**Hand-over after the visit to the flying school**

The school teaches beginners to race camera drones in halls and on dry grass. It runs its own fleet and repairs it on its own benches. It wants a ducted FPV quadcopter: four rotors, each in a ring guard, flown through an on-board camera. It would take 100 a year. Pupils crash daily, so this is a middle-priced machine whose repairs must be cheap.

What they need:

- The 180 class: 180 mm between opposite rotor shafts. Ready to fly, it must go into a case bay 280 mm square.
- Under 650 g with battery, and full thrust of at least twice the weight.
- 0.13 hours (just under eight minutes) of hover on one pack.
- Nothing that reaches in level from the side may meet a blade.
- It must survive a 100 N knock on the outer rim and hard landings, taken as 100 N on the underside.
- A broken guard is replaced alone, with hand tools and a soldering iron.
- The flight electronics are uncovered with one hex key and the camera still plugged in.
- The camera looks 10 to 20° above level.
- Machines wait in closed cars in summer, up to 70 °C, with packs removed.

What it must accept from their stores:

- Four-cell 14.8 V, 1.3 Ah packs with XT60 plugs, 72 x 35 x 28 mm. Other makes run up to 75 x 37 x 31 mm.
- Cell alarm, 39 x 23 x 11 mm.
- Camera with a 26 x 26 mm case and M2 side holes.
- Video transmitter, 20 x 30 mm board, with an SMA socket and its antenna.
- Receiver, 24 x 6 x 16 mm, with a wire aerial.

## Design

**1. What the crashes and the weight limit ask**

At 650 g the craft weighs 6.4 N. Twice that is 12.8 N, or 3.2 N a rotor; I size for 4 N. The other cases are 100 N inward on a rim, 100 N up into the underside, and 70 °C without load.

**2. Four-inch propellers in a square**

A 180 mm diagonal puts neighbouring shafts 127.3 mm apart. Five-inch propellers (127 mm) would leave 0.3 mm between tips and no room for rings. Four-inch ones (101.6 mm) fit in rings 114.6 mm across the skin, and the 12.7 mm between skins takes pillars and radio units. The width over the lips is 127.3 + 122 = 249 mm. That fits the case bay, so folding arms would add joints for nothing.

**3. Four separate ducts between two plates**

A one-piece frame is lighter in screws, but one cracked ring scraps it all. I make four identical ducts, clamped between a 3 mm bottom plate and a 4 mm deck by eight aluminium pillars. Separate pillars for each duct would need sixteen. Instead, neighbours share them: a fork on one duct takes the next one's tongue at the outer pillar, and lugs lap at the inner one.

The pillars sink 0.5 mm into the plate and end 0.5 mm below the deck, so the screws clamp plastic and leave no rattle. At 0.1 N m an M3 screw pulls about 0.1 / (0.2 x 0.003) = 170 N. On the 31 mm² of an inner sleeve that is 5.5 MPa.

**4. A ring that guards and stays light**

- The bore is 105 mm, with a 4.5 mm inlet radius and an outlet widening to 111 mm. The tips run at the start of the inlet curve, with about 2 mm of gap.
- The ring is 29 mm high, and the blades lie about 1 mm below its rim.
- It is hollow between 0.9 mm skins. The hollows save about 20 cm³, or 21 g, a duct. Solid rings would add some 80 g.
- Three thin spokes and one thick one hold the motor cup. At 4 N each carries 1 N over 40 mm. Even taking only the 1.8 mm foot width, 40 / (1.8 x 9.5² / 6) = 1.5 MPa.
- The thick spoke is an arch over the three motor leads.

**5. Motor torque**

An 1806 motor of 2500 rpm per volt gives 3.8 mN m per ampere: 46 mN m at its 12 A peak and 30 mN m at an estimated lasting 8 A. At 4 N and about 22,000 rpm the propeller needs 57 W ideal / 0.55 / 2304 rad/s = 45 mN m. Hover takes 16 mN m. The peak has almost no margin, so the flight controller's output limit is set to 75%. The propeller sits directly on the motor, whose two 2 x 5 mm ball bearings carry it.

**6. The pack below, in a skid**

On top, the pack would cover the electronics and stand far above the rotors. Below, it leaves the canopy free but meets the ground first. So it lies in a skid whose four posts stand against the bottom plate and carry landings past it. Each post bears on (9 − 5.6) x 2.6 = 8.8 mm². That is 2.8 MPa with 100 N shared, or 11 MPa if one corner takes it all. The posts are made for the thickest pack, 31 mm. Cut for the 28 mm one they would be 31 − 28 = 3 mm shorter; a pack over about 29 mm would then hold them off the plate and take landings itself, and a crushed lithium pack can burn. Thinner packs get foam stuck beneath them to make up the 31 mm: 3 mm for the 28 mm pack. A hook-and-loop strap holds skid and pack; tabs through the plate stop the skid sliding.

**7. Air and wiring for the boards**

A four-in-one 20 A speed controller and a flight controller stand on the bottom plate on 30.5 mm centres. Two rails hold the pack 4 mm below the plate. Air enters there and through side vents, passes the boards and leaves by gills in the canopy's rear walls.

The 14 AWG supply leads run to an XT60 plug held on edge under the rear arm. The plug passes up through the plate, so the speed controller comes out with its supply leads on. The unit sockets have three ways for 14.8 V, four for 5 V and five for 3.3 V: the higher the voltage, the smaller the socket, so no plug enters another unit's socket that would harm its own unit. The boards' six-way sockets carry 14.8 V too, and must stay filled by their ribbon.

**8. A hinged canopy that carries the camera**

A loose cover would hang on the camera lead. This one hinges at the nose and opens to 112° after three screws. Its walls stand 58.5 mm from the rotor axes at the foot, outside the 57 mm inlet mouths; the camera's cheeks, its hood and the ends of the hinge screw reach over the front mouths, by up to 5 mm. The camera is fixed at 15°, with its lens 1.5 mm behind the hood's edge.

**9. ABS, printed**

Neither 100 frames nor 400 ducts a year repay moulds. Printing also lets the school order one duct. PLA softens near 60 °C and fails in the car; ABS holds to about 100 °C. Liquid thread lock cracks ABS, so the frame and motor screws have dry nylon patches.

**Making**

- Ducts: upright on the outlet, with two narrow beads a skin; hollows end in gables that need no supports; the cup floor is solid.
- Deck: flat, with four perimeters for rims and hinge lugs.
- Bottom plate: upper face down, rails and plug cradle upward.
- Canopy and transmitter holder: roof down. Skid: on its sole. Receiver holder: on its floor.
- Bought: motors, propellers, pillars, screws, ties, foam pads, strap and connectors. The boards are placed and reflowed on FR4.

**Assembly and service**

1. Lay the ducts on their lips and slide them together.
2. Fit pillars, standoffs and power plug to the bottom plate, push it into the ducts and turn the frame over.
3. Screw in the motors and tie their leads into the thick spokes.
4. Fit the speed controller, solder its leads from above, then add the flight controller.
5. Fit transmitter and receiver to the deck, screw the deck down and plug them in through its opening.
6. Screw the camera into the canopy, pin the hinge, plug the camera in and shut the canopy. Fit the antenna before applying power.
7. Stick the foam under the pack, load the skid and strap it on. Test motor directions, unplug the pack, then fit the propellers.

To change a duct, take off skid and deck, draw its four pillars, unsolder three motor leads and slide it out.

**Check against the brief**

- 180 class: met. Case bay: met, 249 mm square.
- Under 650 g: met by estimate with the 150 g pack. Sliced for a 0.6 mm nozzle the estimate is 583 g, which overruns my own budget of 544 g. Met by estimate with the largest pack too: at the same density it weighs 150 x (75 x 37 x 31) / (72 x 35 x 28) = 183 g, which makes 616 g. The school's heaviest pack must be weighed.
- Thrust: 16 N against 5.7 N, or 2.8 times the weight, by estimate; to be tested.
- Hover time: missed until a test shows otherwise. At an estimated 126 W, 0.13 h takes 16.4 of 19.2 Wh. A harsher estimate of 145 W gives under seven minutes from the same 16.4 Wh. If the test bears that out, the craft must come down to about 583 x (126 / 145)^(2/3) = 531 g. Where the printed parts can give up those 52 g has to be worked out; if they can't, the school must say whether under seven minutes will do.
- Blades guarded from the side: met at rest; blade bending at full thrust is to be tested.
- 100 N on the rim: to be tested.
- 100 N landing: post bearing is low, at worst 11 MPa against about 40 MPa for ABS; bending of floor and plate is to be worked out and tested. The floor is only 1.35 mm thick at the strap's groove and 1.25 mm under the floor's foam pads, and must be thickened if it bends through the 4 − 2.75 = 1.25 mm below the pack.
- Guard replaced alone: met, at the price of three solder joints.
- Electronics uncovered: met, three screws. These also clamp the inner lugs, so it must not fly without them.
- Camera angle: met, 15°.
- Packs: all sizes fit, and the posts are long enough for the thickest too. One under 31 mm thick needs its foam beneath it, or it lies loose. One over 73.5 mm long needs a thinner end pad.
- Alarm, camera and radio units: met. The pockets measure 33.4 x 11.4 mm for the alarm (its pins stand out at the side), 26.4 mm square for the camera, 24.4 x 6.4 mm for the receiver and 23.4 mm for the transmitter's 20 mm.
- 70 °C: met by the material; screw tension after a hot soak is to be tested.
- Price and repair cost: not costed; the price of a craft, and of a duct with its fitting time, must be worked out before release.

Weak spots, the first two still open:

- The speed controller needs moving air. At 8 A a motor in still air its regulators are estimated to pass 125 °C, so long bench runs are out. A controller that fails from heat on a lithium pack can start a fire, so it is set to throttle the motors by its own temperature, from 100 °C. That is 25 °C below those 125 °C, as its sensor may run cooler than the regulators. That this keeps them below 125 °C, and that no flight reaches the limit and loses thrust, is to be tested; failing that, the controller needs a heat sink.
- The deck is only 2.5 mm wide beside the transmitter holder's flange and relies on the duct rims below; the rim test must load this arm too.
- The receiver and transmitter leads are short and must be unplugged before the deck is lifted.

The model doesn't have lighter printed parts yet: they still have the weight that may have to go.

design.py (build123d, millimetres) builds the pieces and their assembly, and ends with product, the parts list, where each made piece names the folder of its shop programs. Its other words: bodies: what moves as one, the first standing still; joins: how the copies of a body hold; joints: a tree, each at 0 in the pose drawn; after: joints that move first; holds_by: the pair that keeps a setting, or hand, or load; stops: copies that meet at the end of a range; cables: drawn only; order: each copy with the way it comes from, and how far; show: about six seconds of the product at work; comes_out: pulls right out; in_place: wound, tied or threaded where it sits; yearly: how many are made in a year; spec: the ratings, loads, sizes and flows of such a product; drives: what moves each axis; balances: it walks, flies, swims or balances. Part 1 of 2:

FILE: design.py
"""A printed, ducted FPV quadcopter. The nose points to -y, its left side to +x."""
import math

from build123d import *

UP = (Align.CENTER, Align.CENTER, Align.MIN)
DOWN = (Align.CENTER, Align.CENTER, Align.MAX)


def polar(radius, angle, *z):
    return (radius * math.cos(math.radians(angle)), radius * math.sin(math.radians(angle)), *z)


def spot(place, *point):
    """A point of a placed piece, in the product's frame."""
    return [round(v, 3) for v in (place * Location(point)).position]


# Layout
ROTOR_R = 90  # centre to each rotor
OUTER_R = 90  # centre to the outer pillars
INNER_R = 45  # centre to the inner pillars
M3_CLEAR = 3.4
M2_CLEAR = 2.4
M3_HEAD_CLEAR = 6.2
FIT = 0.2  # play between printed faces
WALL = 1.3  # two beads
SKIN = 0.9  # two narrow beads
LEAD_IN = 0.5

# Heights
SKID_FLOOR = 2.75
BATTERY_L, BATTERY_W, BATTERY_H = 72, 35, 28  # 4S 1300 mAh pack
PACK_PAD_L, PACK_PAD_T = 60, 3  # foam stuck under the pack makes it as thick as the thickest one, 31
BATTERY_Z = 4 + PACK_PAD_T  # on its foam pads
RAIL_H = 4  # air between the pack and the plate
PLATE_T = 3
PILLAR_L, PILLAR_AF, PILLAR_THREAD = 25, 4.5, 8
PILLAR_SINK = 0.5  # into the plate; the pillars end so far under the deck, and their screws clamp the ducts' lugs
DECK_T = 4
PLATE_Z = BATTERY_Z + BATTERY_H + RAIL_H
DUCT_Z = PLATE_Z + PLATE_T
DECK_Z = DUCT_Z + PILLAR_L
TOP_Z = DECK_Z + DECK_T

# Duct, with +x toward the body
DUCT_H = PILLAR_L + DECK_T
BORE_R = 52.5
OUTLET_R = 55.5
SKIN_R = 57.3
LIP_R = 61
INLET_ROUND = 4.5
LIP_ROUND = 3.5
THROAT_Z = 21  # the bore widens below this
LIP_FOOT_Z = 17  # where the lip runs out into the skin
CELL_Z, CELL_RIB = 4, 2  # the ring is hollow above this height, but for ribs of so many degrees at spokes and lugs
SEAM = 0.4  # between the lips and the deck
SPOKE_W, SPOKE_FOOT, SPOKE_H = 3.4, 1.8, 9.5
SPOKE_BLEND = 4
SPOKE_TIE_R = 42.5
CHANNEL_W = 11.5  # the thick spoke, an arch over the motor leads
CHANNEL_BORE, CHANNEL_H = 8.6, 8
CUP_D, CUP_BORE, CUP_H, CUP_FLOOR = 29.5, 25.4, 8.5, 3
CUP_TAPER, CUP_ROUND = 2, 1.2
CUP_VENT_W, CUP_VENT_H, CUP_VENT_Z = 3.6, 2, 5
CUP_HOLE = 4.4  # under the shaft's end
CUP_PILOT, CUP_PILOT_H = 23.3, 3.7  # centres the motor's base
CUP_AIR_D, CUP_AIR_R = 3.6, 8.5  # under the base's windows
LUG_R, LUG_ROOT, LUG_BLEND, LUG_EDGE = 5.5, 20, 14, 1.2
LUG_H = PILLAR_L / 3  # fork, tongue, fork
LUG_PLAY = 0.33  # one layer over the tongue, for the two faces that are printed on supports; the screw closes what they leave
INNER_LUG_R, INNER_LUG_H = 4, 4
PILLAR_POCKET = 4.7  # across flats; as printed it is a push fit
OUTER_ANGLE = math.degrees(math.atan2(OUTER_R / math.sqrt(2), ROTOR_R - OUTER_R / math.sqrt(2)))
INNER_ANGLE = math.degrees(math.atan2(INNER_R / math.sqrt(2), ROTOR_R - INNER_R / math.sqrt(2)))

# Deck and bottom plate
OPENING_R, OPENING_CORNER = 37, 6  # over the boards
OPENING_REAR_ARC, OPENING_FRONT_ARC = 61.5, 64  # clear of the capacitors behind; wider rims toward the hinge
SPIGOT_D, SPIGOT_H = 8.2, 2  # the canopy's feet in the deck
HINGE_Y, HINGE_RISE = -60, 6.5
HINGE_R, HINGE_W, HINGE_BLEND, KNUCKLE_W, KNUCKLE_EDGE = 3.7, 13, 1, 5.6, 0.3
HINGE_PLAY = 0.1  # the nut closes it, and the lugs grip the knuckle
HINGE_Z = TOP_Z + HINGE_RISE
CANOPY_OPEN = 112  # its roof's edge lies on the front screw
PLATE_ARC, PLATE_TIP_R = 58.5, 5
VENT_L, VENT_W, VENT_ROWS = 17, 4.5, (-27, -20, -13, 13)  # air to the speed controller from between the rails
SIDE_VENT_W, SIDE_VENTS = 4, ((26.3, 26), (31.8, 19), (37.3, 12))  # and from beside the skid: x and length
ARM_SLOT_R, ARM_SLOT_L, ARM_SLOT_W = 68, 30, 4
STACK_PITCH = 30.5  # standard hole square of 36 mm boards
STACK_SINK = 0.5
RAIL_X, RAIL_W, RAIL_L = 11, 2, 62
STRAP_W, STRAP_T, STRAP_WAY, STRAP_WAY_H = 16, 1.2, 18, 2
SADDLE_L = 24  # bridges the strap's way
LEAD_WAY_W, LEAD_WAY_L, LEAD_WAY_Y = 17.5, 15, 27.5  # the power plug passes it, so the speed controller lifts out with its leads on

# Canopy
CANOPY_H = 40
CANOPY_FOOT_ARC, CANOPY_TOP_ARC = 58.5, 61  # its walls are struck from the rotors' axes
NOSE_R = 48  # centre to the front corner's axis
CANOPY_EDGE = 1
CANOPY_WALL, CANOPY_ROOF = 1.2, 1  # two beads, three layers
GILL_W, GILL_H, GILL_Z, GILL_ANGLE = 2.4, 18, 14, 6  # the rear rotors draw the boards' air out here
CAMERA_TILT = 15
CAMERA_Y, CAMERA_RISE = -34, 17.5  # middle of the cheek screws
CAMERA_W, CAMERA_BACK, CAMERA_FRONT = 26, 7, 3.5  # standard 26 mm case
CAMERA_SCREW_PITCH = 12.5
CHEEK_W, CHEEK_BACK, CHEEK_ROUND, CHEEK_BLEND = 32, 11, 2.2, 2
CHEEK_SINK_D, CHEEK_SINK = 4.4, 1.4
CHEEK_PIVOT_D = 2
HOOD_D, HOOD_ROOT_D, HOOD_BORE, HOOD_L, HOOD_BLEND = 22.6, 27, 20, 23.5, 2
LENS_D, LENS_RING_D, LENS_L, GLASS_D = 15, 17.5, 22, 8
LENS_SEAT, LENS_THREAD, GLASS_T = 13, 12, 2.5
CAMERA_THREAD, CAMERA_SOCKET_Y, CAMERA_SOCKET_L = 5, 8, 3

# Transmitter, its holder and the antenna
HOLDER_W, HOLDER_L, HOLDER_H, HOLDER_Y = 14, 26, 19, 67
HOLDER_CORNER, HOLDER_ROOF = 2, 2.5
HOLDER_FLANGE, HOLDER_FLANGE_T = 1.2, 1.5  # trapped between the deck and the ducts
WINDOW_L, WINDOW_H, WINDOW_Y, WINDOW_Z = 18, 10.5, 1.5, 6.75
ANTENNA_Y = 60.5
SMA_D, SMA_PITCH, SMA_HOLE, SMA_AF = 6.35, 0.706, 6.8, 8  # SMA, 1/4-36 UNS
SMA_JACK_L, SMA_NUT_H, SMA_PLUG_L, SMA_MATE = 9, 1.6, 7, 4
VTX_L, VTX_H, VTX_T, VTX_DROP = 20, 30, 1.2, 2
HEADER_L, HEADER_Y, HEADER_DROP = 9.5, 10, 16  # the pale header of its lead, in the window
STEM_D, COAX_D, STEM_STRAIGHT, STEM_BEND, STEM_LEAN, STEM_UPPER = 5.6, 3.6, 17, 60, 7, 23.5
COLLAR_D, COLLAR_L = 7.4, 14
CAP_D, CAP_H, CAP_BULGE, CAP_ROUND = 44, 25, 2.5, 6
CAP_WALL = 1
CAP_SEAM_ANGLE = 42

# Receiver and its holder, under the left arm
RECEIVER_L, RECEIVER_W, RECEIVER_H, RECEIVER_X = 24, 6, 16, 68.5
RECEIVER_LEAD_Z = 9
POCKET_L, POCKET_W, POCKET_H = RECEIVER_L + 2 * (FIT + WALL), RECEIVER_W + 2 * (FIT + WALL), RECEIVER_H + FIT + WALL
TIE_W, TIE_T, TIE_HEAD, TIE_HEAD_H = 2.5, 1, 4.7, 3.6
AERIAL_X, AERIAL_Y, AERIAL_D, AERIAL_H, AERIAL_LEAN = 78, 1.5, 2, 21, 2
AERIAL_SLOT_L, AERIAL_SLOT_W = 10, 3

# Motor 1806, with z = 0 on its mounting face
MOTOR_D, MOTOR_FOOT, MOTOR_RIM, MOTOR_LEADS_W = 23, 3, 4.6, 5.5
MOTOR_HOLES = (12, 16)  # standard M2 pairs
STATOR_D, STATOR_H, STATOR_Z, TEETH = 18, 6, 6, 12
TUBE_D, TUBE_TOP = 7, 13.5
YOKE_D, TOOTH_W, TOOTH_SHOE, COIL_END = 9, 1.3, 0.6, 1.6
CLIP_D, CLIP_BORE, CLIP_T = 3.6, 1.5, 0.4
MOTOR_SCREWS = [polar(MOTOR_HOLES[k % 2] / 2, 45 + 90 * k) for k in range(4)]
SHAFT_D, BEARING_D, BEARING_H, BEARING_Z = 2, 5, 2.5, 1.2  # MR52ZZ
BELL_Z, BELL_EDGE, BELL_CROWN, BELL_SEAT = 5, 14.8, 16.6, 17.5
BELL_WALL, BELL_SPOKES = 0.9, 6
BELL_SEAM, BELL_SEAM_Z = 0.3, (6.2, 12.8)  # above the rim, and between the steel ring and the crown
MAGNETS, AIR_GAP = 14, 0.2
STUD_D, STUD_L = 5, 12.5
MOTOR_Z = DUCT_Z + CUP_FLOOR
WASHER_D, WASHER_T = 7, 0.8

# Propeller 4045, three blunt blades
PROP_D, HUB_D, HUB_H = 101.6, 13.5, 7
BLADE = [(3, 11, 25, 1.9, 3.5), (11, 14, 25, 1.6, 3.6), (19, 15.2, 24.5, 1.4, 3.9), (27, 15.2, 23, 1.2, 4.4),
         (35, 14.4, 21, 1, 5), (43, 13.1, 18.5, 0.9, 5.5), (51, 11.2, 16, 0.8, 6)]  # radius, chord, angle, thickness, height
TIP_W, TIP_ROUND = 9.4, 3.5
NUT_AF, NUT_FLANGE, NUT_H = 8, 10.8, 5
ROTORS = {"front left": (-45, -1, -45), "rear left": (45, 1, 50), "rear right": (135, -1, 10), "front right": (225, 1, -13)}  # bearing, hand, first blade

# Boards
BOARD_T, BOARD_HOLE, BOARD_CORNER = 1.6, 3.2, 3
FC_W = 36
ESC_W, ESC_TAIL_W, ESC_TAIL_Y = 43, 32, 28.5
PHASE_X, PHASE_PITCH, PHASE_HOLE, PHASE_LANE, PHASE_BEND, PHASE_LOOP = 19.5, 3.9, 1.3, 22.5, 7, 5
PHASE_D, SUPPLY_D, SIGNAL_D, RIBBON_D = 1.5, 3.4, 1.6, 1
SUPPLY_Y, SUPPLY_HOLE = 24.5, 2.6
STANDOFF_L, STANDOFF_AF, STANDOFF_STUD, STANDOFF_THREAD = 5, 5.5, 5, 4
ESC_Z = DUCT_Z + STANDOFF_L
FC_Z = ESC_Z + BOARD_T + STANDOFF_L
SH_PITCH, SH_DEPTH, SH_H, SH_ENTRY, SH_PROUD, SH_SETBACK = 1, 4.25, 2.9, 3, 2, 0.8  # JST SH
PLUG_GRIP = 0.04

# Battery, skid and plugs
BED_L, BED_W, BED_FRONT = 77, 38, -37  # takes packs up to 75 x 37 x 31
BATTERY_Y, BATTERY_CORNER = BED_FRONT + BATTERY_L / 2, 3
BATTERY_REAR, BED_REAR = BED_FRONT + BATTERY_L, BED_FRONT + BED_L
LEAD_EXIT_X, LEAD_EXIT_Z, LEAD_BEND = 11, BATTERY_Z + BATTERY_H - 3, 11  # main leads left, balance lead right, all at the pack's rear end
PAD_W, PAD_L, FLOOR_PAD_T, END_PAD_T = 28, 14, 4, 7  # foam, drawn free; the pack squeezes it by three tenths
PAD_SEAT_Z, FLOOR_PAD_Y, END_PAD_Z = 1.25, 22, 14
SKID_W, SKID_ROUND = BED_W + 2 * WALL, 5
SKID_NOSE_Y, SKID_NOSE_W, SKID_CHIN_Z, SKID_HEEL_Y = -54, 29, 19, -38.5
SKID_WAIST_H, SKID_SIDE_H, SKID_WALL_H, SKID_TAIL_H = 26, 12, 25, 10  # at the strap, behind it, behind the pack, behind the alarm
POST_Y, POST_L, POST_T, TAB_L, TAB_H = 17, 9, 2.6, 5, 4  # the posts stand against the plate, and their tabs pass through it
POST_X = (BED_W + POST_T) / 2
BUCKLE_Z, BUCKLE_BAR, BUCKLE_L = 22, 2, 9
BALANCE_L, BALANCE_W, BALANCE_RIM, BALANCE_T, BALANCE_PITCH, BALANCE_PIN = 7.75, 13.2, 14.8, 4.1, 2.5, 0.64  # JST XHP-5
ALARM_L, ALARM_W, ALARM_H, ALARM_X = 33, 11, 23, 1
ALARM_Y, ALARM_PINS, ALARM_ROW = BED_REAR + WALL, 9, 2.5
SKID_TAIL_Y = ALARM_Y + ALARM_W + 2 * FIT + WALL
XT60_W, XT60_T, XT60_L, XT60_PITCH, XT60_NOSE, XT60_CUP = 15.6, 8.2, 16, 7.2, 7.5, 4.5  # XT60
XT60_KEY, XT60_PIN, XT60_CUP_D, XT60_SHEATH = 2.4, 3.5, 4.5, 7
XT60_GRIP_Z, XT60_GRIP_L, XT60_GRIP = 11.75, 6.5, 0.8  # the hollows in its flats
CRADLE_Y, CRADLE_TURN, CRADLE_SEAT, CRADLE_H, CRADLE_T = 69, 25, 0.5, 8, 1.5  # holds it on edge, turned toward the pack's leads
CRADLE_L, CRADLE_GAP = XT60_GRIP_L - 2 * FIT, XT60_T - 2 * XT60_GRIP + FIT
CRADLE_W = CRADLE_GAP + 2 * CRADLE_T
CRADLE_BLOCK_W, CRADLE_BLOCK_L = 13, 11  # over the walls that back its cheeks against the push and pull of plugging
CRADLE = Location((0, CRADLE_Y), -CRADLE_TURN)


def sector(radius, start, end):
    with BuildSketch(mode=Mode.PRIVATE) as fan:
        with BuildLine():
            CenterArc((0, 0), radius, start, end - start)
            Polyline(polar(radius, start), (0, 0), polar(radius, end))
        make_face()
    return fan.sketch


def lead_in(d):
    """The chamfer at the mouth of a bore that opens upward."""
    with BuildPart(mode=Mode.PRIVATE) as mouth:
        Cone(d / 2, d / 2 + LEAD_IN, LEAD_IN, align=DOWN)
    return mouth.part


def star(arc, side, nose):
    """Four hollow sides of radius arc about the rotors, joined by round corners about points on the axes."""
    corners = [Vector(polar(nose if k == 3 else side, 90 * k)) for k in range(4)]
    rotors = [Vector(polar(ROTOR_R, 45 + 90 * k)) for k in range(4)]
    with BuildSketch(mode=Mode.PRIVATE) as outline:
        with BuildLine():
            for k, corner in enumerate(corners):
                before, after = (r + (corner - r).normalized() * arc for r in (rotors[k - 1], rotors[k]))
                ThreePointArc(before, corner + corner.normalized() * (after - corner).length, after)
                onward = rotors[k] + (corners[(k + 1) % 4] - rotors[k]).normalized() * arc
                ThreePointArc(after, rotors[k] - rotors[k].normalized() * arc, onward)
        make_face()
    return outline.sketch


def duct_section():
    """The ring's wall, as radius and height: a round inlet, a throat and a widening outlet."""
    with BuildSketch(mode=Mode.PRIVATE) as wall:
        with BuildLine():
            Polyline((BORE_R + INLET_ROUND, DUCT_H), (SKIN_R, DUCT_H), (SKIN_R, 0), (OUTLET_R, 0))
            TangentArc((BORE_R, THROAT_Z), (OUTLET_R, 0), tangent=(0, -1))
            Line((BORE_R, THROAT_Z), (BORE_R, DUCT_H - INLET_ROUND))
            RadiusArc((BORE_R, DUCT_H - INLET_ROUND), (BORE_R + INLET_ROUND, DUCT_H), INLET_ROUND)
        make_face()
    return wall.sketch


def lip_section():
    with BuildSketch(mode=Mode.PRIVATE) as lip:
        with BuildLine():
            crown = CenterArc((LIP_R - LIP_ROUND, DUCT_H - LIP_ROUND), LIP_ROUND, 90, -128)
            TangentArc(crown @ 1, (SKIN_R, LIP_FOOT_Z), tangent=crown % 1)
            Polyline((SKIN_R, LIP_FOOT_Z), (SKIN_R, DUCT_H), crown @ 0)
        make_face()
    return lip.sketch


def cell_section(lip):
    """The hollow in the ring, under a gable that prints without supports."""
    inner, outer = BORE_R + SKIN, SKIN_R - SKIN
    with BuildSketch(mode=Mode.PRIVATE) as cell:
        with BuildLine():
            floor = TangentArc((inner, THROAT_Z), (outer - 1, CELL_Z), tangent=(0, -1))
            if lip:
                wide, eaves = LIP_R - WALL, DUCT_H - LIP_ROUND - 0.3
                Polyline(floor @ 1, (outer, CELL_Z), (outer, LIP_FOOT_Z + 2.3), (wide, eaves - 1), (wide, eaves), ((inner + wide) / 2, DUCT_H - 1), (inner, eaves), floor @ 0)
            else:
                eaves = PILLAR_L - 1 - (outer - inner) / 2
                Polyline(floor @ 1, (outer, CELL_Z), (outer, eaves), ((inner + outer) / 2, PILLAR_L - 1), (inner, eaves), floor @ 0)
        make_face()
    return cell.sketch


def spoke_section(width, foot, height):
    with BuildSketch(mode=Mode.PRIVATE) as section:
        with BuildLine():
            shoulder = height - min(width / 2, 0.7 * height)
            Polyline((-width / 2, shoulder), (-foot / 2, 0), (foot / 2, 0), (width / 2, shoulder))
            ThreePointArc((width / 2, shoulder), (0, height), (-width / 2, shoulder))
        make_face()
    return section.sketch


def spoke(width, foot):
    """A spoke along +x that flares into the cup and into the ring."""
    start, end = CUP_BORE / 2 - 1, OUTLET_R + 0.6
    flare = [(k / 3, SPOKE_BLEND * (k / 3) ** 2.5) for k in range(4)]
    with BuildPart(mode=Mode.PRIVATE) as arm:
        extrude(Plane.YZ.offset(start + 2 * SPOKE_BLEND) * spoke_section(width, foot, SPOKE_H), end - start - 4 * SPOKE_BLEND)
        loft([Plane.YZ.offset(start + 2 * SPOKE_BLEND * (1 - t)) * spoke_section(width + 1.6 * more, foot + more, SPOKE_H - 1.6 * t * t) for t, more in flare])
        loft([Plane.YZ.offset(end - 2 * SPOKE_BLEND * (1 - t)) * spoke_section(width + 2 * more, foot + 1.5 * more, SPOKE_H + more) for t, more in flare])
    return arm.part


def pillar_seat(side, reach):
    """A pillar's place in the duct's frame; y points out along its arm."""
    return Location(Vector(ROTOR_R, 0) + Vector(polar(reach, side * 135)), side * 135 - 90)


def outer_lug(side, height):
    """An eye on a web that runs out into the ring."""
    with BuildPart(mode=Mode.PRIVATE) as lug:
        with BuildSketch() as web:
            Circle(OUTLET_R + 0.5)
            with Locations(pillar_seat(side, OUTER_R)):
                Circle(LUG_R)
                with Locations((-side * LUG_ROOT, 0)):
                    Rectangle(2 * LUG_ROOT, 2 * LUG_R)
            fillet(web.vertices().filter_by(lambda v: side * v.Y > 0).sort_by(Axis.X)[0], LUG_BLEND)
        extrude(amount=height)
        fillet(lug.faces().filter_by(Axis.Z).edges(), LUG_EDGE)
    return lug.part


def make_duct():
    thin, thick = spoke(SPOKE_W, SPOKE_FOOT), spoke(CHANNEL_W, CHANNEL_W - 0.5)
    with BuildPart() as duct:
        # lugs on the outer pillars: a fork on one side takes the next duct's tongue
        for side, levels in ((-1, (0, 2)), (1, (1,))):
            for level in levels:
                with Locations((0, 0, level * LUG_H)):
                    add(outer_lug(side, LUG_H - LUG_PLAY * (side > 0)))
        # lapped lugs on the inner pillars
        for side, foot in ((-1, 0), (1, INNER_LUG_H)):
            with BuildSketch(Plane.XY.offset(foot)):
                with Locations(pillar_seat(side, INNER_R)):
                    Circle(INNER_LUG_R)
                    with Locations((-side * LUG_ROOT / 2, 0)):
                        Rectangle(LUG_ROOT, 2 * INNER_LUG_R)
            extrude(amount=INNER_LUG_H)
        with Locations(pillar_seat(1, INNER_R)):  # the upper one stands on the plate with a heel, and its sleeve reaches the deck
            with Locations((-INNER_LUG_R - LUG_PLAY, 0)):
                Box(LUG_ROOT / 2, 2 * INNER_LUG_R, 2 * INNER_LUG_H, align=(Align.MAX, Align.CENTER, Align.MIN))
            with Locations((0, 0, INNER_LUG_H)):
                Cylinder(INNER_LUG_R, PILLAR_L - INNER_LUG_H, align=UP)
        Cylinder(OUTLET_R + 1, DUCT_H, align=UP, mode=Mode.SUBTRACT)
        # the ring, and the lip that stands out from it where no deck lies
        revolve(Plane.XZ * duct_section(), Axis.Z)
        revolve(Plane.XZ.rotated((0, 0, OUTER_ANGLE)) * lip_section(), Axis.Z, 360 - 2 * OUTER_ANGLE)
        # spokes and motor cup
        add([thick, *(thin.rotate(Axis.Z, angle) for angle in (90, 180, 270))])
        with BuildSketch(Plane.XZ) as cup:
            with BuildLine():
                Polyline((CUP_D / 2, CUP_H - 2), (CUP_D / 2, CUP_H), (0, CUP_H), (0, 0), (CUP_D / 2 - CUP_TAPER, 0))
                TangentArc((CUP_D / 2, CUP_H - 2), (CUP_D / 2 - CUP_TAPER, 0), tangent=(0, -1))
            make_face()
            fillet(cup.vertices().group_by(Axis.Y)[-1].sort_by(Axis.X)[-1], CUP_ROUND)
        revolve(axis=Axis.Z)
        with Locations((0, 0, CUP_FLOOR)):
            Cylinder(CUP_PILOT / 2, DUCT_H, align=UP, mode=Mode.SUBTRACT)
            with Locations((0, 0, CUP_PILOT_H)):
                Cylinder(CUP_BORE / 2, DUCT_H, align=UP, mode=Mode.SUBTRACT)
                add(lead_in(CUP_PILOT), mode=Mode.SUBTRACT)
        with BuildSketch():
            Circle(CUP_HOLE / 2)
            with PolarLocations(CUP_AIR_R, 3, 90, 270):
                Circle(CUP_AIR_D / 2)
            with PolarLocations(sum(MOTOR_HOLES) / 4, 4, 45):  # slots for both M2 hole pairs
                SlotCenterToCenter((MOTOR_HOLES[1] - MOTOR_HOLES[0]) / 2, M2_CLEAR)
        extrude(amount=CUP_FLOOR, mode=Mode.SUBTRACT)
        for angle in (45, 135):
            with BuildSketch(Plane.YZ.rotated((0, 0, angle))):
                with Locations((0, CUP_VENT_Z)):
                    SlotOverall(CUP_VENT_W, CUP_VENT_H)
            extrude(amount=CUP_D / 2 + 1, both=True, mode=Mode.SUBTRACT)
        # channel for the motor leads, open below
        with BuildSketch(Plane.YZ.offset(CUP_PILOT / 2 - 1)):
            SlotOverall(2 * CUP_H - 4, MOTOR_LEADS_W + 1.5, rotation=90)
        extrude(amount=CUP_D / 2, mode=Mode.SUBTRACT)
        with BuildSketch(Plane.YZ.offset(CUP_D / 2)):
            SlotOverall(2 * CHANNEL_H, CHANNEL_BORE, rotation=90)
        extrude(amount=SKIN_R - CUP_D / 2 + 1, mode=Mode.SUBTRACT)
        # cells in the ring
        for start, end, lip in ((4 * CELL_RIB, OUTER_ANGLE - CELL_RIB, False), (OUTER_ANGLE + CELL_RIB, 90 - CELL_RIB, True), (90 + CELL_RIB, 180 - CELL_RIB, True)):
            for first in (start, -end):
                revolve(Plane.XZ.rotated((0, 0, first)) * cell_section(lip), Axis.Z, end - start, mode=Mode.SUBTRACT)
        # notches in the lip for the deck's arms
        for start in (INNER_ANGLE, -OUTER_ANGLE):
            extrude(Plane.XY.offset(PILLAR_L) * sector(LIP_R + 1, start, start + OUTER_ANGLE - INNER_ANGLE), DECK_T, mode=Mode.SUBTRACT)
        with BuildSketch():
            with Locations(*[pillar_seat(side, reach) for side in (-1, 1) for reach in (INNER_R, OUTER_R)]):
                RegularPolygon(PILLAR_POCKET / 2, 6, major_radius=False)
        extrude(amount=PILLAR_L, mode=Mode.SUBTRACT)
        # the pillars enter each eye from below
        for side, reach, foot in ((-1, OUTER_R, 0), (1, OUTER_R, LUG_H), (-1, OUTER_R, 2 * LUG_H), (-1, INNER_R, 0), (1, INNER_R, INNER_LUG_H)):
            with Locations(pillar_seat(side, reach) * Pos(0, 0, foot) * Rot(180, 0, 0)):
                add(lead_in(PILLAR_POCKET + 0.3), mode=Mode.SUBTRACT)
    return duct.part


def make_top_deck():
    seam = math.degrees(SEAM / BORE_R)
    with BuildPart() as deck:
        with BuildSketch():
            cross = [Vector(polar(ROTOR_R, 45 + 90 * k)) for k in range(4)]
            Polygon(*[p for k, c in enumerate(cross) for p in (Vector(polar(OUTER_R - SEAM, 90 * k)), c - c.normalized() * SEAM)], align=None)
            with PolarLocations(ROTOR_R, 4, 45):
                add(sector(SKIN_R + SEAM, 180 - INNER_ANGLE - seam, 180 + INNER_ANGLE + seam), mode=Mode.SUBTRACT)
                Circle(BORE_R + FIT, mode=Mode.SUBTRACT)
        extrude(amount=DECK_T)
        with BuildPart() as eyes:
            with PolarLocations(OUTER_R, 4):
                Cylinder(LUG_R, DECK_T, align=UP)
            fillet(eyes.edges().group_by(Axis.Z)[-1], LUG_EDGE)
        # the arms carry on the rounding of the inlets
        with BuildPart(mode=Mode.PRIVATE) as inlet:
            with BuildSketch(Plane.XZ):
                with Locations((0, DECK_T - INLET_ROUND)):
                    Rectangle(BORE_R + INLET_ROUND, INLET_ROUND + 1, align=(Align.MIN, Align.MIN))
                with Locations((BORE_R + INLET_ROUND, DECK_T - INLET_ROUND)):
                    Circle(INLET_ROUND, mode=Mode.SUBTRACT)
            revolve(axis=Axis.Z)
        with PolarLocations(ROTOR_R, 4, 45):
            add(inlet.part, mode=Mode.SUBTRACT)
        # hinge lugs
        with BuildSketch(Plane.YZ.offset(-HINGE_W / 2)):
            with Locations((HINGE_Y, DECK_T + HINGE_RISE)):
                Circle(HINGE_R)
                Rectangle(2 * HINGE_R, HINGE_RISE + 1, align=(Align.CENTER, Align.MAX))
                Circle(M3_CLEAR / 2, mode=Mode.SUBTRACT)
        extrude(amount=HINGE_W)
        fillet(deck.edges(Select.NEW).filter_by(Axis.X), HINGE_BLEND)
        with Locations((0, HINGE_Y, DECK_T)):
            Box(KNUCKLE_W + HINGE_PLAY, 3 * HINGE_R, 2 * HINGE_RISE, align=UP, mode=Mode.SUBTRACT)
        with BuildSketch() as openings:
            Circle(OPENING_R)
            for bearing, arc in ((45, OPENING_REAR_ARC), (225, OPENING_FRONT_ARC)):
                with PolarLocations(ROTOR_R, 2, bearing, 180):
                    Circle(arc, mode=Mode.SUBTRACT)
            fillet(openings.vertices(), OPENING_CORNER)
            with PolarLocations(OUTER_R, 4), Locations((0, 0), (INNER_R - OUTER_R, 0)):
                Circle(M3_CLEAR / 2)
            with Locations((0, HOLDER_Y)):
                RectangleRounded(HOLDER_W + 2 * FIT, HOLDER_L + 2 * FIT, HOLDER_CORNER)
            with Locations((AERIAL_X, AERIAL_Y)):
                RectangleRounded(AERIAL_SLOT_W, AERIAL_SLOT_L, 0.6)
            with Locations(*[(RECEIVER_X, side * (POCKET_W + TIE_T) / 2) for side in (-1, 1)]):
                Rectangle(TIE_W + 1, TIE_T + 1)
        extrude(amount=DECK_T, mode=Mode.SUBTRACT)
        with Locations((0, HOLDER_Y)):  # seat of the holder's flange
            Box(HOLDER_W + 2 * (HOLDER_FLANGE + FIT), HOLDER_L + 2 * (HOLDER_FLANGE + FIT), HOLDER_FLANGE_T, align=UP, mode=Mode.SUBTRACT)
        with Locations((0, 0, DECK_T)), PolarLocations(INNER_R, 4):
            Cylinder(SPIGOT_D / 2 + 2 * FIT, SPIGOT_H, align=DOWN, mode=Mode.SUBTRACT)
            add(lead_in(SPIGOT_D + 4 * FIT), mode=Mode.SUBTRACT)
        with Locations((0, 0, DECK_T)), PolarLocations(OUTER_R, 4):  # seats of the screws' heads
            Cylinder(M3_HEAD_CLEAR / 2, PILLAR_SINK, align=DOWN, mode=Mode.SUBTRACT)
    return deck.part


def xt60_outline(more=0):
    """The plug's keyed outline: two corners of the minus side are cut off."""
    w, t = XT60_W / 2 + more, XT60_T / 2 + more
    with BuildSketch(mode=Mode.PRIVATE) as outline:
        Polygon((w, -t), (w, t), (XT60_KEY - w, t), (-w, t - XT60_KEY), (-w, XT60_KEY - t), (XT60_KEY - w, -t), align=None)
    return outline.sketch


def make_bottom_plate():
    with BuildPart() as plate:
        with BuildSketch():
            Polygon(*[polar(OUTER_R if k % 2 == 0 else ROTOR_R, 45 * k) for k in range(8)], align=None)
            with PolarLocations(ROTOR_R, 4, 45):
                Circle(PLATE_ARC, mode=Mode.SUBTRACT)
            with PolarLocations(OUTER_R, 4):
                Circle(PLATE_TIP_R)
        extrude(amount=PLATE_T)
        # the pack lies against two rails; the strap passes straight through them and through two saddles
        with GridLocations(2 * RAIL_X, 0, 2, 1):
            Box(RAIL_W, RAIL_L, RAIL_H, align=DOWN)
        with GridLocations(RAIL_X + SKID_W / 2, 0, 2, 1):
            Box(SKID_W / 2 - RAIL_X, SADDLE_L, RAIL_H, align=DOWN)
        Box(SKID_W, STRAP_WAY, STRAP_WAY_H, align=DOWN, mode=Mode.SUBTRACT)
        # cradle of the power plug: two walls stand beside it, and their cheeks lie in the hollows of its flats
        with Locations(CRADLE * Pos(0, 0, PLATE_T)):
            Box(CRADLE_BLOCK_W, CRADLE_BLOCK_L, PLATE_T + CRADLE_H, align=DOWN)
            with GridLocations(CRADLE_W + 2 * TIE_T, 0, 2, 1):  # grooves for its tie
                Box(2 * TIE_T, TIE_W + 2 * FIT, PLATE_T + CRADLE_H, align=DOWN, mode=Mode.SUBTRACT)
        with Locations(CRADLE * Pos(0, 0, -CRADLE_SEAT)):
            Box(CRADLE_GAP, CRADLE_L, CRADLE_H, align=DOWN, mode=Mode.SUBTRACT)
            with GridLocations(0, 2 * CRADLE_L, 1, 2):
                Box(XT60_T + 2 * FIT, CRADLE_L, CRADLE_H, align=DOWN, mode=Mode.SUBTRACT)
        chamfer(plate.edges().group_by(Axis.Z)[0], LEAD_IN)
        with BuildSketch():
            with PolarLocations(OUTER_R, 4), Locations((0, 0), (INNER_R - OUTER_R, 0)):
                Circle(M3_CLEAR / 2)
            with GridLocations(STACK_PITCH, STACK_PITCH, 2, 2):
                Circle(M3_CLEAR / 2)
            with GridLocations(2 * POST_X, 2 * POST_Y, 2, 2):  # for the skid's tabs
                Rectangle(POST_T + 3 * FIT, TAB_L + 3 * FIT)
            with Locations((0, LEAD_WAY_Y)):
                RectangleRounded(LEAD_WAY_W, LEAD_WAY_L, 3)
            with Locations(*[(0, y) for y in VENT_ROWS]):
                SlotOverall(VENT_L, VENT_W)
            for x, length in SIDE_VENTS:
                with GridLocations(2 * x, 0, 2, 1):
                    SlotOverall(length, SIDE_VENT_W, rotation=90)
            with PolarLocations(ARM_SLOT_R, 2):  # the front arm, under the open canopy's stop, and the rear one, over the plug, stay whole
                SlotOverall(ARM_SLOT_L, ARM_SLOT_W)
        extrude(amount=PLATE_T, mode=Mode.SUBTRACT)
        with BuildSketch(Plane.XY.offset(PLATE_T)):  # sockets that place and clock the pillars
            with PolarLocations(OUTER_R, 4), Locations((0, 0), (INNER_R - OUTER_R, 0)):
                RegularPolygon(PILLAR_POCKET / 2 + FIT / 2, 6, major_radius=False, rotation=90)
        extrude(amount=-PILLAR_SINK, mode=Mode.SUBTRACT)
        with Locations((0, 0, STACK_SINK)), GridLocations(STACK_PITCH, STACK_PITCH, 2, 2):
            Cylinder(M3_HEAD_CLEAR / 2, STACK_SINK + RAIL_H, align=DOWN, mode=Mode.SUBTRACT)
    return plate.part


# The camera's frame in the canopy: z along the lens, y up the case, the origin between the cheek screws
CAMERA_PLANE = Plane((0, CAMERA_Y, CAMERA_RISE), (1, 0, 0), (0, *polar(1, 180 - CAMERA_TILT)))


def canopy_outline(height, inset=0):
    arc = CANOPY_FOOT_ARC + (CANOPY_TOP_ARC - CANOPY_FOOT_ARC) * height / CANOPY_H
    return Plane.XY.offset(height) * star(arc + inset, INNER_R, NOSE_R)


def make_canopy():
    wells, face = [polar(INNER_R, angle) for angle in (0, 90, 180)], CAMERA_FRONT + FIT + WALL
    with BuildPart() as canopy:
        loft([canopy_outline(0), canopy_outline(CANOPY_H)], ruled=True)
        fillet(canopy.faces().sort_by(Axis.Z)[-1].edges(), CANOPY_EDGE)
        # camera cheeks and lens hood
        with BuildPart() as cheeks:
            with Locations(CAMERA_PLANE.offset(-CHEEK_BACK)):
                Box(CHEEK_W, CAMERA_W + 2 * (FIT + WALL), CHEEK_BACK + face, align=UP)
            fillet(cheeks.edges(), CHEEK_ROUND)
        fillet(canopy.edges(Select.NEW), CHEEK_BLEND)
        with BuildSketch(Plane(CAMERA_PLANE.origin, (1, 0, 0), -CAMERA_PLANE.y_dir)):
            with BuildLine():
                Polyline((HOOD_ROOT_D / 2, 0), (0, 0), (0, HOOD_L), (HOOD_D / 2, HOOD_L))
                TangentArc((HOOD_D / 2, HOOD_L), (HOOD_ROOT_D / 2, 0), tangent=(0, -1))
            make_face()
        revolve(axis=Axis(CAMERA_PLANE.origin, CAMERA_PLANE.z_dir))
        fillet(canopy.edges(Select.NEW), HOOD_BLEND)
        # hinge knuckle, chamfered to enter between the lugs
        with BuildPart() as knuckle:
            with BuildSketch(Plane.YZ.offset(-KNUCKLE_W / 2)):
                with Locations((HINGE_Y, HINGE_RISE)):
                    Circle(HINGE_R)
                    Rectangle(-HINGE_Y - NOSE_R, 2 * HINGE_R, align=(Align.MIN, Align.CENTER))
                with Locations((HINGE_Y + HINGE_BLEND, HINGE_RISE)):  # its web runs up into the hood
                    Rectangle(2 * HINGE_R, 2 * HINGE_R, align=(Align.MIN, Align.MIN))
            extrude(amount=KNUCKLE_W)
            chamfer(knuckle.faces().filter_by(Axis.X).edges(), KNUCKLE_EDGE)
        with BuildPart(mode=Mode.SUBTRACT):  # hollow, but for the corners with the screws' wells, a frame round the camera and the knuckle's root
            loft([canopy_outline(-1, CANOPY_WALL), canopy_outline(CANOPY_H - CANOPY_ROOF, CANOPY_WALL)], ruled=True)
            with PolarLocations(INNER_R, 3, 0, 270):
                Cylinder(M3_HEAD_CLEAR / 2 + WALL, 2 * CANOPY_H, mode=Mode.SUBTRACT)
                with Locations((-WALL, 0)):
                    Box(NOSE_R, NOSE_R, 2 * CANOPY_H, align=(Align.MIN, Align.CENTER, Align.CENTER), mode=Mode.SUBTRACT)
            with Locations(CAMERA_PLANE.offset(-CHEEK_BACK)):
                Box(CHEEK_W, CAMERA_W + 2 * (FIT + WALL), CHEEK_BACK + face, align=UP, mode=Mode.SUBTRACT)
            with Locations((0, -NOSE_R - HINGE_R / 2, HINGE_RISE + 2 * HINGE_R)):
                Box(CHEEK_W, CHEEK_W, CANOPY_H, align=(Align.CENTER, Align.MAX, Align.MAX), mode=Mode.SUBTRACT)
        with Locations(CAMERA_PLANE):
            Cylinder(HOOD_BORE / 2, HOOD_L + 1, align=UP, mode=Mode.SUBTRACT)
        with Locations(CAMERA_PLANE.offset(CAMERA_FRONT + FIT)):
            Box(CAMERA_W + 2 * FIT, CAMERA_W + 2 * FIT, 2 * CHEEK_BACK, align=DOWN, mode=Mode.SUBTRACT)
        for side in (-1, 1):
            cheek = Plane(CAMERA_PLANE.from_local_coords((side * CHEEK_W / 2, 0, 0)), CAMERA_PLANE.y_dir, (side, 0, 0))
            with Locations(cheek):
                Cylinder(CHEEK_PIVOT_D / 2, 2 * (CHEEK_W - CAMERA_W), mode=Mode.SUBTRACT)
                with GridLocations(CAMERA_SCREW_PITCH, 0, 2, 1):
                    Cylinder(M2_CLEAR / 2, 2 * (CHEEK_W - CAMERA_W), mode=Mode.SUBTRACT)
                    Cylinder(CHEEK_SINK_D / 2, 2 * CHEEK_SINK, mode=Mode.SUBTRACT)
        # gills in the two rear walls
        for bearing in (45, 135):
            with Locations(polar(ROTOR_R, bearing, GILL_Z)), PolarLocations(CANOPY_FOOT_ARC, 3, bearing + 180 - GILL_ANGLE, 3 * GILL_ANGLE):
                Box(2 * CHEEK_BACK, GILL_W, GILL_H, mode=Mode.SUBTRACT)
        # screw wells in three corners, on feet that enter the deck
        with Locations(*wells):
            Cylinder(SPIGOT_D / 2, SPIGOT_H, align=DOWN)
            chamfer(canopy.edges().group_by(Axis.Z)[0], LEAD_IN)
            Cylinder(M3_HEAD_CLEAR / 2, CANOPY_H, align=UP, mode=Mode.SUBTRACT)
            Cylinder(M3_CLEAR / 2, SPIGOT_H, align=DOWN, mode=Mode.SUBTRACT)
        with Locations((0, HINGE_Y, HINGE_RISE)):
            Cylinder(M3_CLEAR / 2, HINGE_W, rotation=(0, 90, 0), mode=Mode.SUBTRACT)
    return canopy.part


def make_transmitter_holder():
    with BuildPart() as holder:
        with BuildSketch():
            RectangleRounded(HOLDER_W, HOLDER_L, HOLDER_CORNER)
        extrude(amount=DECK_T + HOLDER_H)
        fillet(holder.faces().sort_by(Axis.Z)[-1].edges(), CANOPY_EDGE)
        Box(HOLDER_W + 2 * HOLDER_FLANGE, HOLDER_L + 2 * HOLDER_FLANGE, HOLDER_FLANGE_T, align=UP)
        with BuildSketch():
            RectangleRounded(HOLDER_W - 2 * WALL, HOLDER_L - 2 * WALL, HOLDER_CORNER - WALL)
        extrude(amount=DECK_T + HOLDER_H - HOLDER_ROOF, mode=Mode.SUBTRACT)
        with BuildSketch(Plane.YZ):
            with Locations((WINDOW_Y, DECK_T + WINDOW_Z)):
                RectangleRounded(WINDOW_L, WINDOW_H, 1)
        extrude(amount=HOLDER_W, both=True, mode=Mode.SUBTRACT)
        with Locations((0, ANTENNA_Y - HOLDER_Y, DECK_T + HOLDER_H)):
            Hole(SMA_HOLE / 2, HOLDER_ROOF)
    return holder.part


def make_receiver_holder():
    with BuildPart() as holder:
        with BuildSketch():
            RectangleRounded(POCKET_L, POCKET_W, 1)
        extrude(amount=POCKET_H)
        with Locations((0, 0, WALL)):
            Box(RECEIVER_L + 2 * FIT, RECEIVER_W + 2 * FIT, POCKET_H, align=UP, mode=Mode.SUBTRACT)
        chamfer(holder.faces().sort_by(Axis.Z)[-1].inner_wires()[0].edges(), LEAD_IN)
        with Locations((-POCKET_L / 2, 0, WALL + RECEIVER_LEAD_Z - 3)):  # slot for the lead
            Box(4 * WALL, RECEIVER_W - 2, POCKET_H, align=UP, mode=Mode.SUBTRACT)
    return holder.part


def skid_section(y, width, sole):
    """The hull across y, open above."""
    with BuildSketch(mode=Mode.PRIVATE) as section:
        with Locations((0, sole)):
            Rectangle(width, PLATE_Z - sole, align=(Align.CENTER, Align.MIN))
        fillet(section.vertices().group_by(Axis.Y)[0], SKID_ROUND)
    return Plane.XZ.offset(-y) * section.sketch


def make_battery_skid():
    with BuildPart() as skid:
        loft([skid_section(SKID_NOSE_Y, SKID_NOSE_W, SKID_CHIN_Z), skid_section(SKID_HEEL_Y, SKID_W, 0), skid_section(SKID_TAIL_Y, SKID_W, 0)], ruled=True)
        fillet(skid.faces().sort_by(Axis.Y)[0].edges().filter_by(lambda e: e.center().Z < PLATE_Z - 1), SKID_ROUND / 2)
        # hollow nose, and the bed of the battery
        loft([skid_section(SKID_NOSE_Y + WALL, SKID_NOSE_W - 2 * WALL, SKID_CHIN_Z + 1), skid_section(BED_FRONT - WALL, BED_W - 1, SKID_FLOOR)], mode=Mode.SUBTRACT)
        with BuildSketch(Plane.XZ.offset(-BED_REAR)):
            with Locations((0, SKID_FLOOR)):
                RectangleRounded(BED_W, 2 * PLATE_Z, BATTERY_CORNER, align=(Align.CENTER, Align.MIN))
        extrude(amount=BED_L, mode=Mode.SUBTRACT)
        with Locations((0, BED_FRONT, SKID_WALL_H)):  # air passes over its front wall
            Box(BED_W - 1, 3 * WALL, PLATE_Z, align=UP, mode=Mode.SUBTRACT)
        with BuildSketch(Plane.XY.offset(PAD_SEAT_Z)):  # seats of the foam pads
            with Locations((0, BATTERY_Y)), GridLocations(0, 2 * FLOOR_PAD_Y, 1, 2):
                RectangleRounded(PAD_W + 2, PAD_L + 8, 2)
        extrude(amount=SKID_FLOOR, mode=Mode.SUBTRACT)
        # the sides are low at the strap and where fingers take the pack
        inner, outer = POST_Y - POST_L / 2, POST_Y + POST_L / 2
        with BuildSketch(Plane.YZ):
            Polygon((-inner, PLATE_Z), (-inner, SKID_WAIST_H), (inner, SKID_WAIST_H), (inner, PLATE_Z), align=None)
            Polygon((outer, PLATE_Z), (outer, SKID_WAIST_H), (outer + 6, SKID_SIDE_H), (BED_REAR - 6, SKID_SIDE_H), (BED_REAR, SKID_WALL_H), (ALARM_Y, SKID_WALL_H),
                    (SKID_TAIL_Y - WALL, SKID_TAIL_H), (SKID_TAIL_Y, SKID_TAIL_H), (SKID_TAIL_Y, PLATE_Z), align=None)
        extrude(amount=SKID_W, both=True, mode=Mode.SUBTRACT)
        # four posts take a landing past the pack into the plate, and their tabs place the skid
        with BuildSketch(Plane.XZ.offset(-POST_L / 2), mode=Mode.PRIVATE) as post:
            Polygon((BED_W / 2, SKID_ROUND + 1), (SKID_W / 2, SKID_ROUND + 1), (BED_W / 2 + POST_T, SKID_SIDE_H), (BED_W / 2 + POST_T, PLATE_Z), (BED_W / 2, PLATE_Z), align=None)
            mirror(about=Plane.YZ)
        for y in (-POST_Y, POST_Y):
            extrude(Pos(0, y) * post.sketch, POST_L, dir=(0, -1, 0))
        with Locations((0, 0, PLATE_Z)), GridLocations(2 * POST_X, 2 * POST_Y, 2, 2):
            Box(POST_T, TAB_L, TAB_H, align=UP)
        chamfer(skid.edges().group_by(Axis.Z)[-1], LEAD_IN)
        # pocket of the voltage alarm, open on the right for its pins and plug
        with Locations((ALARM_X, ALARM_Y, SKID_FLOOR)):
            Box(ALARM_L + 2 * FIT, ALARM_W + 2 * FIT, PLATE_Z, align=(Align.CENTER, Align.MIN, Align.MIN), mode=Mode.SUBTRACT)
            Box(SKID_W, ALARM_ROW + BALANCE_T, PLATE_Z, align=(Align.MAX, Align.MIN, Align.MIN), mode=Mode.SUBTRACT)
        # the strap runs in a groove, clear of the ground
        Box(SKID_W, STRAP_WAY, STRAP_T + FIT, align=UP, mode=Mode.SUBTRACT)
    return skid.part


def make_esc_board():
    with BuildPart() as board:
        with BuildSketch() as outline:
            Rectangle(ESC_W, ESC_W)
            Rectangle(ESC_TAIL_W, ESC_TAIL_Y, align=(Align.CENTER, Align.MIN))
            fillet(outline.vertices(), BOARD_CORNER - 0.5)
            with GridLocations(STACK_PITCH, STACK_PITCH, 2, 2):
                Circle(BOARD_HOLE / 2, mode=Mode.SUBTRACT)
            with GridLocations(2 * PHASE_X, PHASE_PITCH, 2, 6):  # plated, for the motor leads
                Circle(PHASE_HOLE / 2, mode=Mode.SUBTRACT)
            with Locations((0, SUPPLY_Y)), GridLocations(XT60_PITCH, 0, 2, 1):  # and for the supply
                Circle(SUPPLY_HOLE / 2, mode=Mode.SUBTRACT)
        extrude(amount=BOARD_T)
    return board.part


def make_flight_controller():
    with BuildPart() as board:
        with BuildSketch():
            RectangleRounded(FC_W, FC_W, BOARD_CORNER - 0.5)
            with GridLocations(STACK_PITCH, STACK_PITCH, 2, 2):
                Circle(BOARD_HOLE / 2, mode=Mode.SUBTRACT)
        extrude(amount=BOARD_T)
    return board.part


# Bought: the motor, part by part
def make_motor_base():
    with BuildPart() as base:
        with BuildSketch(Plane.XZ):
            Polygon((0, 0), (MOTOR_D / 2 - 1.5, 0), (MOTOR_D / 2, MOTOR_FOOT - 1), (MOTOR_D / 2, MOTOR_RIM), (MOTOR_D / 2 - 1, MOTOR_RIM), (MOTOR_D / 2 - 1.5, MOTOR_FOOT),
                    (TUBE_D / 2 + 0.7, MOTOR_FOOT), (TUBE_D / 2 + 0.7, STATOR_Z), (TUBE_D / 2, STATOR_Z), (TUBE_D / 2, TUBE_TOP), (0, TUBE_TOP), align=None)
        revolve(axis=Axis.Z)
        with PolarLocations(STATOR_D / 2 - 1.5, 4):  # air windows between the four arms
            Cylinder(2.3, MOTOR_FOOT, align=UP, mode=Mode.SUBTRACT)
        with Locations((MOTOR_D / 2, 0)):  # the leads leave here
            Box(MOTOR_D / 3, MOTOR_LEADS_W, MOTOR_FOOT + 0.4, align=UP, mode=Mode.SUBTRACT)
        with Locations(*MOTOR_SCREWS):
            Cylinder(1, MOTOR_FOOT, align=UP, mode=Mode.SUBTRACT)
        Cylinder(BEARING_D / 2 - 0.4, TUBE_TOP, align=UP, mode=Mode.SUBTRACT)
        Cylinder(BEARING_D / 2, BEARING_Z + BEARING_H, align=UP, mode=Mode.SUBTRACT)
        with Locations((0, 0, TUBE_TOP)):
            Cylinder(BEARING_D / 2, BEARING_H, align=DOWN, mode=Mode.SUBTRACT)
    return base.part


def make_motor_stator():
    with BuildPart() as core:
        with BuildSketch():
            Circle(STATOR_D / 2)
            Circle(STATOR_D / 2 - TOOTH_SHOE, mode=Mode.SUBTRACT)
            with PolarLocations(STATOR_D / 2, TEETH, 180 / TEETH):
                Rectangle(4 * TOOTH_SHOE, 0.9, mode=Mode.SUBTRACT)
            with PolarLocations(STATOR_D / 4, TEETH):
                Rectangle(STATOR_D / 2 - TOOTH_SHOE, TOOTH_W)
            Circle(YOKE_D / 2)
            Circle(TUBE_D / 2, mode=Mode.SUBTRACT)
        extrude(amount=STATOR_H)
    return core.part


def make_motor_winding():
    inner, outer = YOKE_D / 2 + 0.4, STATOR_D / 2 - TOOTH_SHOE - 0.3
    with BuildPart() as winding:
        with BuildPart(mode=Mode.PRIVATE) as coil:
            for radius, width in ((inner, 2.3), (outer, 3.6)):
                with BuildSketch(Plane.YZ.offset(radius)):
                    SlotOverall(STATOR_H + 2 * COIL_END, width, rotation=90)
            loft()
            Box(STATOR_D, TOOTH_W, STATOR_H, mode=Mode.SUBTRACT)
        with Locations((0, 0, STATOR_H / 2)), PolarLocations(0, TEETH):
            add(coil.part)
        with BuildSketch(Plane.XY.offset(-0.9)):  # the wires that cross from coil to coil
            Circle(inner + 0.5)
            Circle(YOKE_D / 2, mode=Mode.SUBTRACT)
        extrude(amount=0.6)
    return winding.part


def make_motor_bearing():
    with BuildPart() as bearing:
        Cylinder(BEARING_D / 2, BEARING_H, align=UP)
        chamfer(bearing.edges().filter_by(GeomType.CIRCLE), 0.1)
        for face in (0, BEARING_H):  # the shields lie below the rings
            with BuildSketch(Plane.XY.offset(face)):
                Circle(BEARING_D / 2 - 0.4)
                Circle(SHAFT_D / 2 + 0.4, mode=Mode.SUBTRACT)
            extrude(amount=0.15, both=True, mode=Mode.SUBTRACT)
        Hole(SHAFT_D / 2)
    return bearing.part

def make_motor_bell():
    bore = MOTOR_D / 2 - BELL_WALL
    with BuildPart() as bell:
        with BuildSketch(Plane.XZ):
            Polygon((bore, BELL_Z), (MOTOR_D / 2, BELL_Z), (MOTOR_D / 2, BELL_EDGE), (MOTOR_D / 2 - 1.2, BELL_EDGE + 1), (NUT_FLANGE / 2, BELL_CROWN), (NUT_FLANGE / 2, BELL_SEAT),
                    (STUD_D / 2, BELL_SEAT), (STUD_D / 2, BELL_EDGE), (TUBE_D / 2, BELL_EDGE), (TUBE_D / 2 + 1, BELL_EDGE + 0.3), (bore, BELL_EDGE - 0.6), align=None)
            with Locations(*[(MOTOR_D / 2, z) for z in BELL_SEAM_Z]):
                RegularPolygon(BELL_SEAM, 4, mode=Mode.SUBTRACT)
        revolve(axis=Axis.Z)
        with BuildSketch(Plane.XY.offset(TUBE_TOP)) as windows:
            Circle(bore - 1)
            Circle(NUT_FLANGE / 2 + 0.3, mode=Mode.SUBTRACT)
            with PolarLocations(bore / 2, BELL_SPOKES):
                Rectangle(bore, 1.7, mode=Mode.SUBTRACT)
            fillet(windows.vertices(), 0.8)
        extrude(amount=BELL_SEAT, mode=Mode.SUBTRACT)
    return bell.part


def make_motor_shaft():
    with BuildPart() as shaft:
        with Locations((0, 0, BELL_EDGE)):
            Cylinder(STUD_D / 2, BELL_SEAT - BELL_EDGE + STUD_L, align=UP)
            chamfer(shaft.edges().group_by(Axis.Z)[-1], 0.5)
            Cylinder(TUBE_D / 2, BELL_EDGE - TUBE_TOP - 0.4, align=DOWN)  # the nut draws this collar against the bell
            Cylinder(SHAFT_D / 2 + 0.4, BELL_EDGE - TUBE_TOP, align=DOWN)  # shoulder on the inner ring
            Cylinder(SHAFT_D / 2, BELL_EDGE - 0.1, align=DOWN)
        with BuildSketch(Plane.XY.offset(BEARING_Z)):  # groove for the clip
            Circle(SHAFT_D)
            Circle(CLIP_BORE / 2, mode=Mode.SUBTRACT)
        extrude(amount=-CLIP_T - 0.05, mode=Mode.SUBTRACT)
    return shaft.part


def make_motor_clip():
    with BuildPart() as clip:
        with BuildSketch():
            Circle(CLIP_D / 2)
            Circle(CLIP_BORE / 2, mode=Mode.SUBTRACT)
            Polygon((0, 0), polar(CLIP_D, -50), polar(CLIP_D, 50), align=None, mode=Mode.SUBTRACT)
        extrude(amount=CLIP_T)
    return clip.part


def make_motor_magnets():
    with BuildPart() as magnets:
        with BuildSketch():
            Circle(MOTOR_D / 2 - BELL_WALL)
            Circle(STATOR_D / 2 + AIR_GAP, mode=Mode.SUBTRACT)
            with PolarLocations(STATOR_D / 2, MAGNETS):
                Rectangle(2.6, 0.9, mode=Mode.SUBTRACT)
        extrude(amount=STATOR_H + 1)
    return magnets.part


def blade_section(hand, radius, chord, angle, thick, height):
    """A cambered section; the leading edge is the higher one."""
    with BuildSketch(mode=Mode.PRIVATE) as section:
        with BuildLine():
            nose, tail = (hand * chord / 2, 0), (-hand * chord / 2, 0)
            Spline(tail, (-hand * chord / 4, 0.72 * thick), (hand * chord / 6, 1.05 * thick), (hand * chord * 0.43, 0.5 * thick), nose)
            Spline(nose, (hand * chord * 0.4, -0.15 * thick), (0, 0.05 * thick), tail)
        make_face()
    return Plane.YZ.offset(radius) * Location((0, height - thick / 2), hand * angle) * section.sketch


def propeller(hand):
    with BuildPart(mode=Mode.PRIVATE) as blade:
        loft([blade_section(hand, *row) for row in BLADE])
        with BuildSketch(Plane.XY.offset(-1)) as plan:  # blunt tip with round corners
            Polygon((0, -HUB_D * 2), (PROP_D / 2, -TIP_W / 2), (PROP_D / 2, TIP_W / 2), (0, HUB_D * 2), align=None)
            Circle(PROP_D / 2, mode=Mode.INTERSECT)
            fillet(plan.vertices().filter_by(lambda v: v.X > PROP_D / 4), TIP_ROUND)
        extrude(amount=HUB_H + 3, mode=Mode.INTERSECT)
    with BuildPart() as prop:
        Cylinder(HUB_D / 2, HUB_H, align=UP)
        chamfer(prop.edges().filter_by(GeomType.CIRCLE), 0.3)
        with PolarLocations(0, 3):
            add(blade.part)
        Hole(STUD_D / 2 + 0.05)
    return prop.part


def make_propeller_ccw():
    return propeller(1)


def make_propeller_cw():
    return propeller(-1)


# Bought: fasteners
def hexagon(across, height):
    """A hexagon bar with turned ends."""
    with BuildPart(mode=Mode.PRIVATE) as bar:
        Cylinder(0.59 * across, height, align=UP)
        chamfer(bar.edges().filter_by(GeomType.CIRCLE), 0.08 * across)
        with BuildSketch():
            RegularPolygon(across / 2, 6, major_radius=False)
        extrude(amount=height, mode=Mode.INTERSECT)
    return bar.part


def screw(d, length, head_d, head_h, key, crown=0, cross=False):
    """The head stands on z = 0; crown is the height of its rounded part."""
    with BuildPart() as bolt:
        with BuildSketch(Plane.XZ):
            with BuildLine():
                edge, top = (head_d / 2, head_h - (crown or 0.1 * d)), (head_d * (0.24 if crown else 0.45), head_h)
                Polyline(top, (0, head_h), (0, -length), (0.38 * d, -length), (d / 2, 0.12 * d - length), (d / 2, 0), (head_d / 2, 0), edge)
                SagittaArc(edge, top, -0.2 * crown) if crown else Line(edge, top)
            make_face()
        revolve(axis=Axis.Z)
        with BuildSketch(Plane.XY.offset(head_h)):
            if cross:
                Rectangle(key, key / 4)
                Rectangle(key / 4, key)
            else:
                RegularPolygon(key / 2, 6, major_radius=False)
        extrude(amount=-0.6 * head_h, mode=Mode.SUBTRACT)
    return bolt.part


def make_frame_screw():
    return screw(3, 8, 5.7, 1.65, 2, crown=1.4)


def make_hinge_screw():
    return screw(3, 18, 5.5, 3, 2.5)


def make_motor_screw():
    return screw(2, 6, 3.8, 2, 1.5)


def make_camera_screw():
    return screw(2, 6, 4, 1.6, 2, crown=0.9, cross=True)


def make_stack_screw():
    return screw(3, 6, 5.6, 2.4, 3, crown=1.3, cross=True)


def make_motor_washer():
    with BuildPart() as washer:
        Cylinder(WASHER_D / 2, WASHER_T, align=UP)
        Hole(1.1)
    return washer.part


def make_stack_nut():
    with BuildPart() as nut:
        add(hexagon(STANDOFF_AF, 2.4))
        Hole(1.5)
    return nut.part


def make_hinge_nut():
    with BuildPart() as nut:
        add(hexagon(5.5, 2.4))
        Cylinder(2.6, 4, align=UP)
        fillet(nut.edges().group_by(Axis.Z)[-1], 0.5)
        Hole(1.5)
    return nut.part


def make_propeller_nut():
    with BuildPart() as nut:
        Cylinder(NUT_FLANGE / 2, 0.7, align=UP)
        with Locations((0, 0, 0.7)):
            Cone(NUT_FLANGE / 2, NUT_AF / 2 - 0.2, 0.8, align=UP)
        add(hexagon(NUT_AF, NUT_H - 1.4))
        Cylinder(NUT_AF / 2 - 0.3, NUT_H, align=UP)
        fillet(nut.edges().group_by(Axis.Z)[-1], 0.7)
        Hole(STUD_D / 2)
    return nut.part


def make_pillar():
    with BuildPart() as pillar:
        add(hexagon(PILLAR_AF, PILLAR_L))
        with Locations((0, 0, 0), (0, 0, PILLAR_L)):
            Cylinder(1.5, 2 * PILLAR_THREAD, mode=Mode.SUBTRACT)
    return pillar.part


def make_stack_standoff():
    with BuildPart() as standoff:
        Cylinder(1.5, STANDOFF_L + STANDOFF_STUD, align=UP)
        chamfer(standoff.edges().group_by(Axis.Z)[-1], 0.3)
        add(hexagon(STANDOFF_AF, STANDOFF_L))
        Cylinder(1.5, STANDOFF_THREAD, align=UP, mode=Mode.SUBTRACT)
    return standoff.part


def cable_tie(bundle, foot):
    """A tie drawn tight round the outline bundle in the YZ plane; its head hangs under z = foot."""
    with BuildPart() as tie:
        with BuildSketch(Plane.YZ):
            add(bundle)
            offset(amount=TIE_T)
            add(bundle, mode=Mode.SUBTRACT)
        extrude(amount=TIE_W / 2, both=True)
        with BuildSketch(Plane.XY.offset(foot)):
            RectangleRounded(TIE_HEAD, TIE_HEAD, 1)
        extrude(amount=-TIE_HEAD_H)
    return tie.part


def make_spoke_tie():
    return cable_tie(spoke_section(CHANNEL_W, CHANNEL_W - 0.5, SPOKE_H), 0)


def make_receiver_tie():
    with BuildSketch() as bundle:
        Rectangle(POCKET_W, POCKET_H + DECK_T, align=(Align.CENTER, Align.MIN))
    return cable_tie(bundle.sketch, 0)


def make_plug_tie():
    top, cheek = XT60_W + CRADLE_SEAT + PLATE_T, XT60_W + CRADLE_SEAT - CRADLE_H
    with BuildSketch() as bundle:
        Polygon((0, 0), (XT60_T / 2 - XT60_KEY, 0), (CRADLE_GAP / 2 - FIT / 2, XT60_KEY - XT60_GRIP), (CRADLE_W / 2, cheek), (CRADLE_W / 2, top), (0, top), align=None)
        mirror(about=Plane.YZ)
    return cable_tie(bundle.sketch, 0)


def make_battery_strap():
    with BuildPart() as strap:
        with BuildSketch(Plane.XZ, mode=Mode.PRIVATE) as loop:
            with Locations((0, STRAP_T + FIT)):
                Rectangle(SKID_W, PLATE_Z - STRAP_WAY_H - STRAP_T - FIT, align=(Align.CENTER, Align.MIN))
            chamfer(loop.vertices().group_by(Axis.Y)[0], SKID_ROUND / 4)
        with BuildSketch(Plane.XZ):
            add(loop.sketch_local)
            offset(amount=STRAP_T)
            add(loop.sketch_local, mode=Mode.SUBTRACT)
            with Locations((SKID_W / 2 + STRAP_T, BUCKLE_Z)):  # the hooked end turns round the buckle's bar and lies back on the loops
                Rectangle(STRAP_T, BUCKLE_Z - SKID_FLOOR, align=(Align.MIN, Align.MAX))
                Rectangle(BUCKLE_BAR + STRAP_T, BUCKLE_BAR + 2 * STRAP_T, align=(Align.MIN, Align.CENTER))
                Rectangle(BUCKLE_BAR, BUCKLE_BAR, align=(Align.MIN, Align.CENTER), mode=Mode.SUBTRACT)
        extrude(amount=STRAP_W / 2, both=True)
    return strap.part


def make_strap_buckle():
    with BuildPart() as buckle:
        with BuildSketch(Plane.YZ):
            RectangleRounded(STRAP_W + 1 + 2 * BUCKLE_BAR, BUCKLE_L, BUCKLE_BAR)
            Rectangle(STRAP_W + 1, BUCKLE_L - 2 * BUCKLE_BAR, mode=Mode.SUBTRACT)
        extrude(amount=BUCKLE_BAR)
    return buckle.part
